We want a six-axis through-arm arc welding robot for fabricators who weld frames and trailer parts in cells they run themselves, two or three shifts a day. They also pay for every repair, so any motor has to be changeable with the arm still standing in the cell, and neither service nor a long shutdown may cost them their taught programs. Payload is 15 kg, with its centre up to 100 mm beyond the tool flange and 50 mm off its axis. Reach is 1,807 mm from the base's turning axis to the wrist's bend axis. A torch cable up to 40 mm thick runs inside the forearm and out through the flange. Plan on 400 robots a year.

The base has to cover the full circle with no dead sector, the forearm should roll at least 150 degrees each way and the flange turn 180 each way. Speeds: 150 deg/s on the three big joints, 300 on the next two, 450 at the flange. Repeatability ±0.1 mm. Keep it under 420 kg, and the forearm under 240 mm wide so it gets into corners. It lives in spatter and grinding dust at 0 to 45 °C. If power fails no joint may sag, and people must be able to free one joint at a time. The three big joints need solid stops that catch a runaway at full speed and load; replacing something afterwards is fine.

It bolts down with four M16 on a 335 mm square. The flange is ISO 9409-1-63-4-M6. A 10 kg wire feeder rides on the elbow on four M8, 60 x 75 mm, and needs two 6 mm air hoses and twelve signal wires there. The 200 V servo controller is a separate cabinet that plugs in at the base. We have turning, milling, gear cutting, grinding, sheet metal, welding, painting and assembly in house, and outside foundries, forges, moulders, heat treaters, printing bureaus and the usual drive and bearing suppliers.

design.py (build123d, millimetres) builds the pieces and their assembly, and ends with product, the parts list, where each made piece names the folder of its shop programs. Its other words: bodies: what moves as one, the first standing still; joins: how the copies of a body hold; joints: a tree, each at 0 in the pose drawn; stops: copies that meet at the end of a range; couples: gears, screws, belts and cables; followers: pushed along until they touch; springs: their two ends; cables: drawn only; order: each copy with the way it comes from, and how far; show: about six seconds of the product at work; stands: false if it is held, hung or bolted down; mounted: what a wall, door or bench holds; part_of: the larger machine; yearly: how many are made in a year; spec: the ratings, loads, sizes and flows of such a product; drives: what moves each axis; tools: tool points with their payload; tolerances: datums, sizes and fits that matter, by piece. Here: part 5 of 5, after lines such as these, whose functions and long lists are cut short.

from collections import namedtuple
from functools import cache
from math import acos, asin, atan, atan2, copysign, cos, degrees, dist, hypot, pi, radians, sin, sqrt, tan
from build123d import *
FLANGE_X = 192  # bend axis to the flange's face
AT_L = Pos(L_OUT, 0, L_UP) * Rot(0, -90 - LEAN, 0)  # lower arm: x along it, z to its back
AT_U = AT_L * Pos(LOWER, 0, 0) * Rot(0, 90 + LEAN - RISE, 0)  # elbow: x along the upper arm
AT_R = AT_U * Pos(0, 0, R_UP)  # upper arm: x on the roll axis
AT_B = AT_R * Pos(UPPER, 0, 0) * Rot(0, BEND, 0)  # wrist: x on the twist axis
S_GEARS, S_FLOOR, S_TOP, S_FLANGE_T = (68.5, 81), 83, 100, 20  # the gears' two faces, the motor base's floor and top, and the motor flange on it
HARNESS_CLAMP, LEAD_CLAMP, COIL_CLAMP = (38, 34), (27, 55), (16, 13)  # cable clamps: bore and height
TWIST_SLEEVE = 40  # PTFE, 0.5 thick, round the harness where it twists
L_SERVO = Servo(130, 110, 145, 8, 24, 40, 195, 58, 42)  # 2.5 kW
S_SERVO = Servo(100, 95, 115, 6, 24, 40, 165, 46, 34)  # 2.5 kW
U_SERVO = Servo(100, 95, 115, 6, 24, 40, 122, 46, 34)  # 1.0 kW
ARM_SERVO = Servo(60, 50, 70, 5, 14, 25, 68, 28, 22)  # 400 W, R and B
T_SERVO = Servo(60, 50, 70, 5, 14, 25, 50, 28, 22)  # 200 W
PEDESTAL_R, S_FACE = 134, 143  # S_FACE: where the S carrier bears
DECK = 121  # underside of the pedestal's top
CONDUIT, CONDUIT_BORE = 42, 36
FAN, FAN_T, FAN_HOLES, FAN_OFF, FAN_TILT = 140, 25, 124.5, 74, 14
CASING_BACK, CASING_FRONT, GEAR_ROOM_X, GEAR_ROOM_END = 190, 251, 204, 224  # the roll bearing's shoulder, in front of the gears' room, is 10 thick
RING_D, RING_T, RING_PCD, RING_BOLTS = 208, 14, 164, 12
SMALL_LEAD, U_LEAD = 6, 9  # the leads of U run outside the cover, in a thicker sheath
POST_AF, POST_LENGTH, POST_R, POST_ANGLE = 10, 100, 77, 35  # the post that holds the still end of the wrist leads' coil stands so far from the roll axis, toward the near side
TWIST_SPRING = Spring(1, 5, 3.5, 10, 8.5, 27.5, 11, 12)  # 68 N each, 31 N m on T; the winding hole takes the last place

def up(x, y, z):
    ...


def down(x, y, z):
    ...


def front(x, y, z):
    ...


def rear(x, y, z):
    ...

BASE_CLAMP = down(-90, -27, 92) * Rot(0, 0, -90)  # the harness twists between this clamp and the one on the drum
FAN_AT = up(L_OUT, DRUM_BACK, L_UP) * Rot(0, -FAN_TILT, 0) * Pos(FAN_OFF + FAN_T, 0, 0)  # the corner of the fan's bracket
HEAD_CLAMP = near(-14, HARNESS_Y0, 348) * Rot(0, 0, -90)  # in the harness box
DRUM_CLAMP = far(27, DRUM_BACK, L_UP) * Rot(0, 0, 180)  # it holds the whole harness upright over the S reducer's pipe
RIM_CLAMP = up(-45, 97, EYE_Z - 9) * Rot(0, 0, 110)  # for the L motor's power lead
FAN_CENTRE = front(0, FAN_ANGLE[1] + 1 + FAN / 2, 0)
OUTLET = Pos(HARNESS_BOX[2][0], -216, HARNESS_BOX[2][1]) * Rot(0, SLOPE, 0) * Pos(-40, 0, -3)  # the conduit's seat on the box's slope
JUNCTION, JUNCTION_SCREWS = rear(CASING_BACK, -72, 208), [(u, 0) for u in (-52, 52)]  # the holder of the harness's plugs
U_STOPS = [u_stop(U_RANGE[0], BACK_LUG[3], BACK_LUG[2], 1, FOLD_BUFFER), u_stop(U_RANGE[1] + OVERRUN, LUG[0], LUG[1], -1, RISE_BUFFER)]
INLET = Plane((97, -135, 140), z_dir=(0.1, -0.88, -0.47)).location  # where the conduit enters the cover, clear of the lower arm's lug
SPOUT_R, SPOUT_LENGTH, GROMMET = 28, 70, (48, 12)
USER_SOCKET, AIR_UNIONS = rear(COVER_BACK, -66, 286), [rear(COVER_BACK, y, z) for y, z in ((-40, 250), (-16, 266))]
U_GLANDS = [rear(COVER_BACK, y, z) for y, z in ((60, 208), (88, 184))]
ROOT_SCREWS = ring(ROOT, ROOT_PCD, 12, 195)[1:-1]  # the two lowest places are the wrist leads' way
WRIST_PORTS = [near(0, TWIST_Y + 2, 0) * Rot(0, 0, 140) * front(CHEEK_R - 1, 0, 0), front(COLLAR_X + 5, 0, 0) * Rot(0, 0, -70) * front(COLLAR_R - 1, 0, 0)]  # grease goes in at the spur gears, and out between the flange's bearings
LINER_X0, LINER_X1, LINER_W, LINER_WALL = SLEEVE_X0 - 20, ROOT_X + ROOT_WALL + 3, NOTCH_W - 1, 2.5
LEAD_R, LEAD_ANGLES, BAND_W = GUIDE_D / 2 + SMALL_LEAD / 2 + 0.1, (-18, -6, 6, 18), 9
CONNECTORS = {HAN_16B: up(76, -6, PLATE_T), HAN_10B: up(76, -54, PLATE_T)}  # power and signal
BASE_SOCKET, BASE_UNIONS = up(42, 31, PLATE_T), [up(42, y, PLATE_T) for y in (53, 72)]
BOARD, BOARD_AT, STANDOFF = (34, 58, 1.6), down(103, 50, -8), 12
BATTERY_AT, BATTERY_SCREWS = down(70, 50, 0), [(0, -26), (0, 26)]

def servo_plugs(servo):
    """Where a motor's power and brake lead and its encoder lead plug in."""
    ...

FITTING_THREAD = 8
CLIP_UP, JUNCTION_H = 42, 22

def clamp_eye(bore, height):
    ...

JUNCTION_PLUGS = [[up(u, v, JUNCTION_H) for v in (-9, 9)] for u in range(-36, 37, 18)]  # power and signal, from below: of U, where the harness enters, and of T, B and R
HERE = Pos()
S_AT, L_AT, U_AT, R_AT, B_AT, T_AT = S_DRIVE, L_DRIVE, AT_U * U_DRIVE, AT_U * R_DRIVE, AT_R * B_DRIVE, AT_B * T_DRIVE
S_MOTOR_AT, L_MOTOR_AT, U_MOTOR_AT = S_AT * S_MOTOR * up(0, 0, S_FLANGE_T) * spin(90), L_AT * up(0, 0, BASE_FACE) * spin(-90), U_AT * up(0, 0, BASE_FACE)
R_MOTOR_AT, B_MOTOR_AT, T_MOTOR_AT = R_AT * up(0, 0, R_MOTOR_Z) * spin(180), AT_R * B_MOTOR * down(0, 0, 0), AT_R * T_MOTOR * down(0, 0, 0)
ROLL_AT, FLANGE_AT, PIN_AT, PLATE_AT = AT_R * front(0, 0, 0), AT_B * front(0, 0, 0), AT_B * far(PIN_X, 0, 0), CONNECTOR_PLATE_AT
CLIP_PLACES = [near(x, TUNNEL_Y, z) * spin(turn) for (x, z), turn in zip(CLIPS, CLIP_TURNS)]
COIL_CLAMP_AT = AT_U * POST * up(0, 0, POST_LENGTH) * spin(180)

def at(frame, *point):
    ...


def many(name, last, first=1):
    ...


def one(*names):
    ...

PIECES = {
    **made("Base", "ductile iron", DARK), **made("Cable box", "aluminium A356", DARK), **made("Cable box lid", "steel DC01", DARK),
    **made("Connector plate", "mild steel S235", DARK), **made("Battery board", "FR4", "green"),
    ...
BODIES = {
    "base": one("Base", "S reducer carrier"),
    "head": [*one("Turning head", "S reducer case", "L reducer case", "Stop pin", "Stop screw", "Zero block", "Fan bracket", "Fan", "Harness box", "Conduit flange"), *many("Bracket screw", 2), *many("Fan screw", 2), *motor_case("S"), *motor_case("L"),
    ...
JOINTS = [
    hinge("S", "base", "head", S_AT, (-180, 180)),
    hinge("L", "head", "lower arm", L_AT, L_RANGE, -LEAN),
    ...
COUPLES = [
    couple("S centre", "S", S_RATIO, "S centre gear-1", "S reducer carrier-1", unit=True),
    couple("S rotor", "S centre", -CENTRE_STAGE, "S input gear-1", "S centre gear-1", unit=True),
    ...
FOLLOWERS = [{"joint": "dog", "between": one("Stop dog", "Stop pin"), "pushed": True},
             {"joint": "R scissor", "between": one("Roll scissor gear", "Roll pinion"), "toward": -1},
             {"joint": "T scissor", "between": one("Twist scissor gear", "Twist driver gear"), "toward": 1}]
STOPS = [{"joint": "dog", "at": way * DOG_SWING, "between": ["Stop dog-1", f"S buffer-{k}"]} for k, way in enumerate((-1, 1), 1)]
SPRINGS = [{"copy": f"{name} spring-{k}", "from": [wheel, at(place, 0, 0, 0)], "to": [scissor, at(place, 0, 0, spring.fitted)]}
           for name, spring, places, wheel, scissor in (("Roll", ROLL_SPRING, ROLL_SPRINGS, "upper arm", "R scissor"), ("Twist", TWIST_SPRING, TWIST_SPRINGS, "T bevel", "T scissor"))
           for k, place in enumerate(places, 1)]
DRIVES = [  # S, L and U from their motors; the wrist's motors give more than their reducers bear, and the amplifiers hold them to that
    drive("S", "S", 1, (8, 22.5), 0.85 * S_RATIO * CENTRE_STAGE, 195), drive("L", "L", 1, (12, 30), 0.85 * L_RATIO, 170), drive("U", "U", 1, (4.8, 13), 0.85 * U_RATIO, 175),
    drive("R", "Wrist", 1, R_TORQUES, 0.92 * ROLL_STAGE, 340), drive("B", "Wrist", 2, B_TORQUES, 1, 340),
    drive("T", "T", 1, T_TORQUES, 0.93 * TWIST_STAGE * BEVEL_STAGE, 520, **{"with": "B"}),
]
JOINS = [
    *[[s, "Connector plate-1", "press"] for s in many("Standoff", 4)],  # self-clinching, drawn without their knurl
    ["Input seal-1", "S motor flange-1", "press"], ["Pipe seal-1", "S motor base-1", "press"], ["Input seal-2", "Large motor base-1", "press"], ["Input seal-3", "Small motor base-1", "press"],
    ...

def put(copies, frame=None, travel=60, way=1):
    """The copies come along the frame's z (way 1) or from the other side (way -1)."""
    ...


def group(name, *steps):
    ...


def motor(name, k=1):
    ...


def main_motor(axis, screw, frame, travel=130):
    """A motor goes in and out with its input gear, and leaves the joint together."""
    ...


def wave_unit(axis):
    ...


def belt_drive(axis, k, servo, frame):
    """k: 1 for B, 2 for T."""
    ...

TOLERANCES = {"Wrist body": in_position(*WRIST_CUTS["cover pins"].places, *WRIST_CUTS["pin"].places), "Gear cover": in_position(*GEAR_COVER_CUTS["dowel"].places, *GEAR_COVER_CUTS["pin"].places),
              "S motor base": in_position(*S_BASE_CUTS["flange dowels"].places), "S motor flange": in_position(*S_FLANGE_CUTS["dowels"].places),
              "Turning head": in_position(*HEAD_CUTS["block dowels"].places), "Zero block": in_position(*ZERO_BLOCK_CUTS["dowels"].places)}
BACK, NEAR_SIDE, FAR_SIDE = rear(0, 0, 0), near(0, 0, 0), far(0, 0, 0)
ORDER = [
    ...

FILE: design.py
    group("elbow", put("Elbow casing-1"), put("@U drive", NEAR_SIDE, 110), put(many("U case screw", 12), NEAR_SIDE, 70), *main_motor("U", "Input gear screw-2", U_AT),
          put("Fold buffer-1", AT_U * U_STOPS[0], 25), put("Rise buffer-1", AT_U * U_STOPS[1], 25), put("Sleeve seal-1", R_AT, 20),
          put("@roll shaft", ROLL_AT, 75), put("@bearing ring", ROLL_AT, 40), put(many("Bearing ring screw", RING_BOLTS), ROLL_AT, 35),
          put("@R drive", R_AT, 50), put(many("R reducer screw", 8), R_AT, 40), put("Winding plug-1", R_AT, 20), put(many("Grease plug", 4, 3), AT_U, 20),
          put("Harness junction-1", R_AT, 20), put(many("Junction screw", 2), R_AT, 30)),
    put("@elbow", FAR_SIDE, 40), put(many("U carrier screw", 12), NEAR_SIDE, 60),
    group("bevel", put("Bevel pinion-1"), put("Twist gear wheel-1", FAR_SIDE, 20), put("Needle bearing-1", FAR_SIDE, 30),
          put(many("Twist spring", TWIST_SPRING.count), FAR_SIDE, 15), put("Twist scissor gear-1", FAR_SIDE, 15)),
    group("flange cap", put("Flange cap-1"), put("Flange seal-1", FLANGE_AT, 20)),
    group("flange", put("Tool flange-1"), put("@flange cap", FLANGE_AT, 90, -1), put(["Flange bearing inner-2", "Flange bearing outer-2"], FLANGE_AT, 80, -1),
          put(["Inner spacer-2", "Outer spacer-1"], FLANGE_AT, 70, -1), put(one("Flange bearing inner", "Flange bearing outer"), FLANGE_AT, 50, -1),
          put("Inner spacer-1", FLANGE_AT, 40, -1), put("Bevel shim-1", FLANGE_AT, 35, -1), put("Bevel ring gear-1", FLANGE_AT, 20, -1), put(many("Ring gear screw", 8), FLANGE_AT, 30, -1)),
    group("wrist", put("Wrist body-1"), put(["Gear pin-1", *many("Cover dowel", 2)], FAR_SIDE, 40), put("Thrust washer-1", FAR_SIDE, 40), put("@bevel", FAR_SIDE, 40),
          put("Thrust washer-2", FAR_SIDE, 20), put("Gear cover-1", FAR_SIDE, 20), put(many("Gear cover screw", 7), FAR_SIDE, 25),
          put("Nose seal-1", FLANGE_AT, 100), put("@flange", FLANGE_AT, 120), put(many("Flange cap screw", 6), FLANGE_AT, 25),
          put("B dowel-1", NEAR_SIDE, 15), *(put(f"Wrist plug-{k}", AT_B * place, 15) for k, place in enumerate(WRIST_PORTS, 1))),
    group("T reducer", put(wave_unit("T")), put("Twist driver gear-1", FAR_SIDE, 20, -1), put(many("Driver gear screw", 6), FAR_SIDE, 25, -1)),
    group("upper arm", put("Upper arm-1"), put(one("Support bearing inner", "Support bearing outer"), FAR_SIDE, 30), put("Support ring-1", FAR_SIDE, 20),
          put("@wrist", ROLL_AT, 160), put(wave_unit("B"), NEAR_SIDE, 50), put(many("B reducer screw", 8), NEAR_SIDE, 30),
          put(many("B output screw", 6), FAR_SIDE, 160), put("End cap-1", FAR_SIDE, 70), put("@T reducer", FAR_SIDE, 60), put(many("T reducer screw", 6), FAR_SIDE, 35),
          put("Winding plug-2", FAR_SIDE, 20), *belt_drive("B", 1, motor("Wrist", 2), NEAR_SIDE), *belt_drive("T", 2, motor("T"), FAR_SIDE)),
    put("@upper arm", ROLL_AT, 40), put(many("Root screw", len(ROOT_SCREWS)), R_AT, 100),
    put("Lead liner-1", R_AT, 120), put("Guide tube-1", R_AT, 130), put("Tube screw-1", FAR_SIDE, 70), put("Band clamp-1", R_AT, 160),
    put("Coil post-1", R_AT, 20), put("Coil clamp-1", R_AT, 20), put("Coil clamp screw-1", R_AT, 25),
    group("elbow cover", put("Elbow cover-1"), put(["User socket-2", *many("Cable gland", 2), *many("Air union", 4, 3)], R_AT, 20), put("Conduit grommet-1", AT_U * INLET, 20)),
    put("@elbow cover", R_AT, 180), put(many("Elbow cover screw", 4), R_AT, 120), put("Guide bush-1", R_AT, 25), put(many("Bush screw", 3), R_AT, 20),
    put("Near belt cover-1", NEAR_SIDE, 30), put(many("Belt cover screw", 10), NEAR_SIDE, 30), put("Far belt cover-1", FAR_SIDE, 30), put(many("Belt cover screw", 20, 11), FAR_SIDE, 30),
    put("Cable box lid-1", HERE, 15), put(many("Lid screw", 4), HERE, 15),
]

FRAMES = {"base": HERE, "head": HERE, "lower arm": AT_L, "elbow": AT_U, "upper arm": AT_R}
Spot = namedtuple("Spot", "body point way")


def leaves(body, place, way=1):
    return Spot(body, place.position, Plane(place).z_dir * way)


def enters(body, place):
    return leaves(body, place, -1)


def run(body, *points):
    """Points in that link's own frame."""
    return [Spot(body, Vector(at(FRAMES[body], *p)), None) for p in points]


def smooth(*spots):
    """Gives each spot the direction of the arc through it and its neighbours."""
    way = lambda a, p, b: ((p - a) * (b - p).length / (p - a).length + (b - p) * (p - a).length / (b - p).length).normalized()
    return [spot if spot.way else spot._replace(way=way(spots[k - 1].point, spot.point, spots[k + 1].point)) for k, spot in enumerate(spots)]


def beside(line, u, v):
    """One cable of a bundle that follows the line without twisting."""
    side_way, spots = Vector(0, 1, 0), []
    for body, point, way in line:
        side_way = (side_way - way * side_way.dot(way)).normalized()
        spots.append(Spot(body, point + side_way * u + way.cross(side_way) * v, way))
    return spots


def backward(line):
    return [spot._replace(way=-spot.way) for spot in line[::-1]]


def cable(d, finish, *spots):
    return {"d": d, "finish": finish, "through": [[body, [round(v, 1) for v in point], [round(v, 3) for v in way]] for body, point, way in smooth(*spots)]}


# The harness runs along the base's floor and rises through the S reducer's pipe and the whole head, to a clamp on the drum, level with the L axis.
# Between that clamp and the base's its leads lie side by side, greased and untied, and take the turn of S. All are PUR robot leads or hoses for a torsion of +-360 degrees a metre.
# A PTFE sleeve is wrapped round them
# The rest comes down to the harness box, and goes through two conduits and the lower arm to the elbow cover. The conduits are split along their length, corrugated, and bend to a radius of 60; they are drawn smooth, and the ties are left off
# Over the head and at the U motor the leads lie in sleeves of silicone-coated glass cloth, 1 thick, that close along their length and keep spatter off; these are left off too
CLIP_EYES = [[leaves("lower arm", AT_L * clip * front(u, 0, CLIP_UP)) for u in (-12, 12)] for clip in CLIP_PLACES]
BASE_EYE, TOP_EYE = BASE_CLAMP * clamp_eye(*HARNESS_CLAMP), DRUM_CLAMP * clamp_eye(*HARNESS_CLAMP)
HEAD_EYE, RIM_EYE = HEAD_CLAMP * clamp_eye(*LEAD_CLAMP), RIM_CLAMP * clamp_eye(*LEAD_CLAMP)
STEM = smooth(leaves("base", BASE_EYE * Pos(0, 0, -70)), leaves("base", BASE_EYE * Pos(0, 0, 22)), *run("base", (-20, 0, 78)), leaves("base", up(0, 0, DECK + 5)), leaves("base", up(0, 0, S_FACE + S_TOP + 6)),
              leaves("head", TOP_EYE))
TO_OUTLET = [*beside(STEM, -7, 0), *run("head", (-5, 19, 604), (-9, -24, 619), (-11, -65, 602), (-12, -90, 557), (-30, -72, 411), (-54, -86, 355), (-72, -116, 337), (-71, -156, 331)),
             leaves("head", HEAD_EYE), *run("head", (23, -201, 339))]
SHOULDER_LOOP = [*(leaves("head", OUTLET * Pos(0, 0, z)) for z in (5, 24)), *run("head", (131, -253, 537)), *run("lower arm", (53, -252, -20), (89, -243, -33)), *CLIP_EYES[0]]
ELBOW_LOOP = [*CLIP_EYES[1], *run("lower arm", (624, -244, 27), (682, -277, 45)), *run("elbow", (64, -227, 88), (95, -184, 115)),  # it stays 4 clear of the lower arm through the range of U
              *(enters("elbow", AT_U * INLET * Pos(0, 0, z)) for z in (2, -GROMMET[1]))]
BUNDLE = smooth(*TO_OUTLET, *SHOULDER_LOOP, *ELBOW_LOOP)
POWER_LANE, SIGNAL_LANE, USER_LANE, *AIR_LANES = (beside(BUNDLE, u, v) for u, v in ((-5, 0), (7.2, 0), (-1.5, -9.5), (4.3, -8.3), (4.3, 8.3)))
L_LANES, S_LANES = ([beside(STEM, u, v) for u, v in pair] for pair in (((8.5, -8.5), (0, -16)), ((9, 8), (1, 15.5))))
FAN_LANE = beside(STEM, 16.5, 0)
# The leads of B and T lie side by side in the liner. Between the band clamp and the coil clamp they run in a spiral wrap, in a coil of 2.6 turns round the guide tube.
# Only this coil takes up the roll: its radius goes from 35 to 52, clear of the tube and the cover, and it pulls on no plug.
COIL_R, COIL_X, COIL_PITCH = 42, CASING_BACK - POST_LENGTH - COIL_CLAMP[1], 20
COIL_TURN, WRAP_TURN = 900 + POST_ANGLE, 840  # degrees from the coil clamp to the liner, and to the wrap's end
COIL_EYE = COIL_CLAMP_AT * clamp_eye(*COIL_CLAMP)


def round_tube(body, x, r, turn):
    """So far round the roll axis from below, toward the far side."""
    return Spot(body, (AT_R * Rot(turn, 0, 0) * Pos(x, 0, -r)).position, None)


def coil(back=0, out=0):
    """From the coil clamp to the last turn in front, so far behind and outside the middle of the wrap."""
    eye = POST_R - clamp_eye(*COIL_CLAMP).position.X
    radius = lambda turn: COIL_R + (eye - COIL_R) * cos(radians(0.75 * min(turn, 120))) ** 2
    turns = [round_tube("elbow", COIL_X + COIL_PITCH * turn / 360 - back, radius(turn) + out, COIL_TURN - turn) for turn in range(60, WRAP_TURN + 61, 60)]
    return smooth(enters("elbow", COIL_EYE * Pos(-out, -back)), *turns[:-1], turns[-1]._replace(way=Vector(1, 0, 0)))[:-1]


def wrist_lane(angle, back, out):
    """One lead: through the coil, out of the wrap, and along the liner at that angle."""
    back, out = back * SMALL_LEAD / 2, out * SMALL_LEAD / 2
    liner = [leaves("upper arm", AT_R * Rot(angle, 0, 0) * front(x, 0, -LEAD_R)) for x in (LINER_X0, LINER_X1)]
    x, turn = COIL_X + COIL_PITCH * WRAP_TURN / 360 - back, COIL_TURN - WRAP_TURN
    drop = 3.5 if out < 0 else 2  # the inner leads come down to the tube first
    bend = lambda a: round_tube("upper arm", LINER_X0 + (x - LINER_X0) * cos(a), LEAD_R + (COIL_R + out - LEAD_R) * cos(a) ** drop, turn + (angle - turn) * sin(a))
    return [*coil(back, out), *(bend(radians(a)) for a in (22.5, 45, 67.5)), *liner]


T_SIGNAL, T_POWER, B_POWER, B_SIGNAL = (wrist_lane(angle, *place) for angle, place in zip(LEAD_ANGLES, ((1, -1), (1, 1), (-1, 1), (-1, -1))))

POWER_PLUGS, SIGNAL_PLUGS = ([leaves("base", PLATE_AT * p * down(u, 0, -18)) for u in places] for p, places in zip(CONNECTORS.values(), ((0, 19, -19, -33), (-4, 10, -20, 22))))  # of the arm, S and L; the fan, and the backup line
S_PLUGS, L_PLUGS, U_PLUGS, R_PLUGS, B_PLUGS, T_PLUGS = ([enters(body, frame * p) for p in servo_plugs(servo)] for body, frame, servo in (
    ("head", S_MOTOR_AT, S_SERVO), ("head", L_MOTOR_AT, L_SERVO), ("elbow", U_MOTOR_AT, U_SERVO),
    ("elbow", R_MOTOR_AT, ARM_SERVO), ("upper arm", B_MOTOR_AT, ARM_SERVO), ("upper arm", T_MOTOR_AT, T_SERVO)))


def behind(frame, place):
    """A fitting's inner end."""
    return frame * place * down(0, 0, -FITTING_THREAD)


def junction(row, signal):
    return AT_U * JUNCTION * JUNCTION_PLUGS[row][signal]


def through(gland):
    return [leaves("elbow", AT_U * gland * Pos(0, 0, z)) for z in (-FITTING_THREAD, 24)]


# The electrics; the main breaker, the fuses, the amplifiers and the two-channel stop circuit stand in the controller, which cuts motor power and brake supply.
#   Motor power: 200 V three-phase from six amplifiers, through Connector-1, one contact a phase. Rated / peak A, and cores:
#       on its 40 A contacts S 14 / 39 (2.5 mm2), L 15 / 40 (4 mm2) and U 6 / 17 (1.5 mm2); on its 10 A contacts R and B 2.8 / 4.5 and T 1.6 / 2 (0.75 mm2).
#       S and L have a lead each. The arm's power harness has 21 cores and ends at the junction, where the leads of U, R, B and T plug in.
#   Brakes: 24 V DC, 3 A in all. Each of the six has a pair of its own in its motor's power lead, on two contacts of the DD module, and an output of the controller that switches both poles.
#       The controller's release keys, or a hand-held release box on Connector-1 if the power is off, free one axis at a time while the others stay braked.
#   Fan: 24 V DC 0.25 A from the controller's fan output, on two spare 10 A contacts and in a lead of its own, which has no brake core in it.
#   Earth: the connector's earth contact and a core of each lead, to each motor's frame and so to each link; the base has its own screw for the cell's earth lead.
#   Encoders: 5 V 1.2 A and six serial pairs, through Signal connector-1 and screened leads of their own, which run likewise.
#   Encoder backup: 3.6 V, under 1 mA, from the battery pack through the battery board to that connector, and so into each encoder's lead.
#   User lines: twelve cores between the two user sockets, and two 6 mm hoses between the air unions.
POWER, SIGNAL, HOSE, SLEEVE = "black rubber", "#30343a plastic", "#2f5fa8 plastic", "#141418 plastic"
POLES = [(1, "#b02020 plastic"), (-1, "black plastic")]
CABLES = [
    cable(CONDUIT, SLEEVE, *BUNDLE[len(TO_OUTLET):-len(ELBOW_LOOP)]),
    cable(CONDUIT, SLEEVE, *BUNDLE[-len(ELBOW_LOOP):]),
    cable(COIL_CLAMP[0], SLEEVE, *coil()),  # the spiral wrap
    cable(TWIST_SLEEVE, SLEEVE, *(spot._replace(body="head") for spot in STEM[-3:-1]), leaves("head", TOP_EYE * Pos(0, 0, -5))),  # the PTFE sleeve
    cable(14, POWER, POWER_PLUGS[0], *run("base", (-234, -35, 67)), *POWER_LANE, *run("elbow", (117, -89, 174), (130, -83, 181)), enters("elbow", junction(1, 0))),  # the arm's power harness
    cable(10, SIGNAL, SIGNAL_PLUGS[0], *run("base", (-254, -36, 56)), *SIGNAL_LANE, *run("elbow", (88, -96, 163), (138, -68, 193)), enters("elbow", junction(1, 1))),  # and its signal harness
    cable(6, HOSE, leaves("base", behind(PLATE_AT, BASE_UNIONS[0])), *run("base", (-268, 25, 46)), *AIR_LANES[0], *run("elbow", (92, -90, 185), (75, -65, 217), (51, -39, 246)), enters("elbow", behind(AT_U, AIR_UNIONS[0]))),
    cable(6, HOSE, leaves("base", behind(PLATE_AT, BASE_UNIONS[1])), *run("base", (-266, 33, 55)), *AIR_LANES[1], *run("elbow", (80, -80, 194), (69, -66, 207), (69, -45, 229)), enters("elbow", behind(AT_U, AIR_UNIONS[1]))),
    cable(5, SIGNAL, leaves("base", behind(PLATE_AT, BASE_SOCKET)), *run("base", (-269, 11, 45)), *USER_LANE, *run("elbow", (115, -71, 176), (77, -75, 236)), enters("elbow", behind(AT_U, USER_SOCKET))),  # user lines
    *[cable(1.5, finish, leaves("base", PLATE_AT * BATTERY_AT * up(-pole, 14, 28)), *run("base", (-331 + pole, 36, 77 - pole), (-335 + pole, 36, 93 + pole)),
            enters("base", PLATE_AT * BOARD_AT * up(pole - 10, 14, 7.3))) for pole, finish in POLES],  # battery
    *[cable(1.5, finish, leaves("base", PLATE_AT * BOARD_AT * up(pole - 10, -14, 7.3)), *run("base", (-334, 53, 100 + pole), (-328, -6, 110 + pole), (-335, -44, 102 + pole)),
            *backward(beside(SIGNAL_PLUGS[3:], 0, pole))) for pole, finish in POLES],  # backup line
    cable(12, POWER, POWER_PLUGS[1], *run("base", (-227, 11, 80)), *S_LANES[0], *run("head", (-32, 39, 607), (-86, 25, 605), (-118, 36, 566), (-113, 78, 472), (-135, 67, 420)), S_PLUGS[0]),
    cable(SMALL_LEAD, SIGNAL, SIGNAL_PLUGS[1], *run("base", (-256, -26, 81)), *S_LANES[1], *run("head", (-51, 34, 599), (-90, 37, 578), (-99, 67, 490), (-157, 57, 453), (-174, 22, 471)), S_PLUGS[1]),
    cable(14, POWER, POWER_PLUGS[2], *run("base", (-288, -6, 39), (-224, 11, 36)), *L_LANES[0], *run("head", (-7, 54, 602), (-42, 51, 619), (-81, 58, 609), (-101, 80, 573), (-87, 101, 543)),
          enters("head", RIM_EYE), L_PLUGS[0]),

    cable(SMALL_LEAD, SIGNAL, SIGNAL_PLUGS[2], *run("base", (-260, -28, 43)), *L_LANES[1], *run("head", (19, 68, 595), (26, 159, 583), (41, 209, 566)), L_PLUGS[1]),
    cable(4, POWER, POWER_PLUGS[3], *run("base", (-289, 15, 50), (-207, 18, 55)), *FAN_LANE, *run("head", (31, 84, 603), (112, 110, 636), (196, 112, 667)), enters("head", FAN_AT * FAN_CENTRE * rear(-FAN / 2, 25, -FAN_T / 2))),  # fan
    cable(U_LEAD, POWER, leaves("elbow", junction(0, 0)), *run("elbow", (129, -69, 163), (133, 58, 141), (136, 70, 159), (109, 71, 209)), *through(U_GLANDS[0]), *run("elbow", (-33, 61, 187), (-39, 61, 156)), U_PLUGS[0]),
    cable(U_LEAD, SIGNAL, leaves("elbow", junction(0, 1)), *run("elbow", (142, -53, 166), (133, -23, 152), (140, -7, 145), (156, 12, 141), (152, 104, 207)), *through(U_GLANDS[1]), *run("elbow", (-32, 98, 167), (-39, 117, 132)), U_PLUGS[1]),
    cable(SMALL_LEAD, POWER, leaves("elbow", junction(4, 0)), *run("elbow", (106, -61, 260), (84, -57, 265), (40, 2, 273), (43, 43, 255)), R_PLUGS[0]),
    cable(SMALL_LEAD, SIGNAL, leaves("elbow", junction(4, 1)), *run("elbow", (136, -49, 242), (104, -24, 268), (40, 2, 284), (42, 40, 285)), R_PLUGS[1]),
    cable(SMALL_LEAD, POWER, leaves("elbow", junction(3, 0)), *run("elbow", (155, -82, 227)), *B_POWER, *run("upper arm", (346, -3, -93), (450, -12, -107), (464, 47, -103), (486, 58, -95), (500, 53, -89)), B_PLUGS[0]),
    cable(SMALL_LEAD, SIGNAL, leaves("elbow", junction(3, 1)), *run("elbow", (155, -64, 225)), *B_SIGNAL, *run("upper arm", (317, 12, -35), (386, -52, -88), (423, 45, -90), (448, 58, -88), (465, 53, -86)), B_PLUGS[1]),
    cable(SMALL_LEAD, POWER, leaves("elbow", junction(2, 0)), *run("elbow", (144, -84, 204)), *T_POWER, *run("upper arm", (327, -5, -45), (349, -28, -99), (385, -55, -98), (399, -45, -61)), T_PLUGS[0]),
    cable(SMALL_LEAD, SIGNAL, leaves("elbow", junction(2, 1)), *run("elbow", (126, -68, 201)), *T_SIGNAL, *run("upper arm", (319, -10, -42), (336, -17, -96), (355, -48, -102), (364, -55, -65)), T_PLUGS[1]),
]

product = {
    "name": "Six-axis through-arm arc welding robot",
    "yearly": 400,
    "pieces": PIECES,
    "bodies": BODIES,
    "joins": JOINS,
    "joints": JOINTS,
    "couples": COUPLES,
    "followers": FOLLOWERS,
    "stops": STOPS,
    "springs": SPRINGS,
    "drives": DRIVES,
    "tools": [{"on": "Tool flange-1", "at": at(AT_B, FLANGE_X, 0, 0), "payload_kg": 15}],
    "cables": CABLES,
    "order": ORDER,
    "tolerances": TOLERANCES,
    "stands": False,
    "mounted": ["Base-1"],
    "part_of": "arc welding cell",
    "show": [
        {"move": {"S": -35, "L": 62, "U": 22, "R": 0, "B": -15, "T": 0}, "seconds": 1.5},
        {"move": {"S": -35, "L": 80, "U": 28, "R": 45, "B": 10, "T": -110}, "seconds": 1},
        {"move": {"S": 30, "L": 74, "U": 20, "R": -45, "B": 10, "T": 110}, "seconds": 2, "steady": True},
        {"move": {"S": 0, "L": 0, "U": 0, "R": 0, "B": 0, "T": 0}, "seconds": 1.5}],
    "spec": {"grams": 380000, "volts": 200,
             "flows": [{"of": "air", "bar": 5, "in": at(PLATE_AT * a, 0, 0, 10), "out": at(AT_U * b, 0, 0, 10)} for a, b in zip(BASE_UNIONS, AIR_UNIONS)]},
}
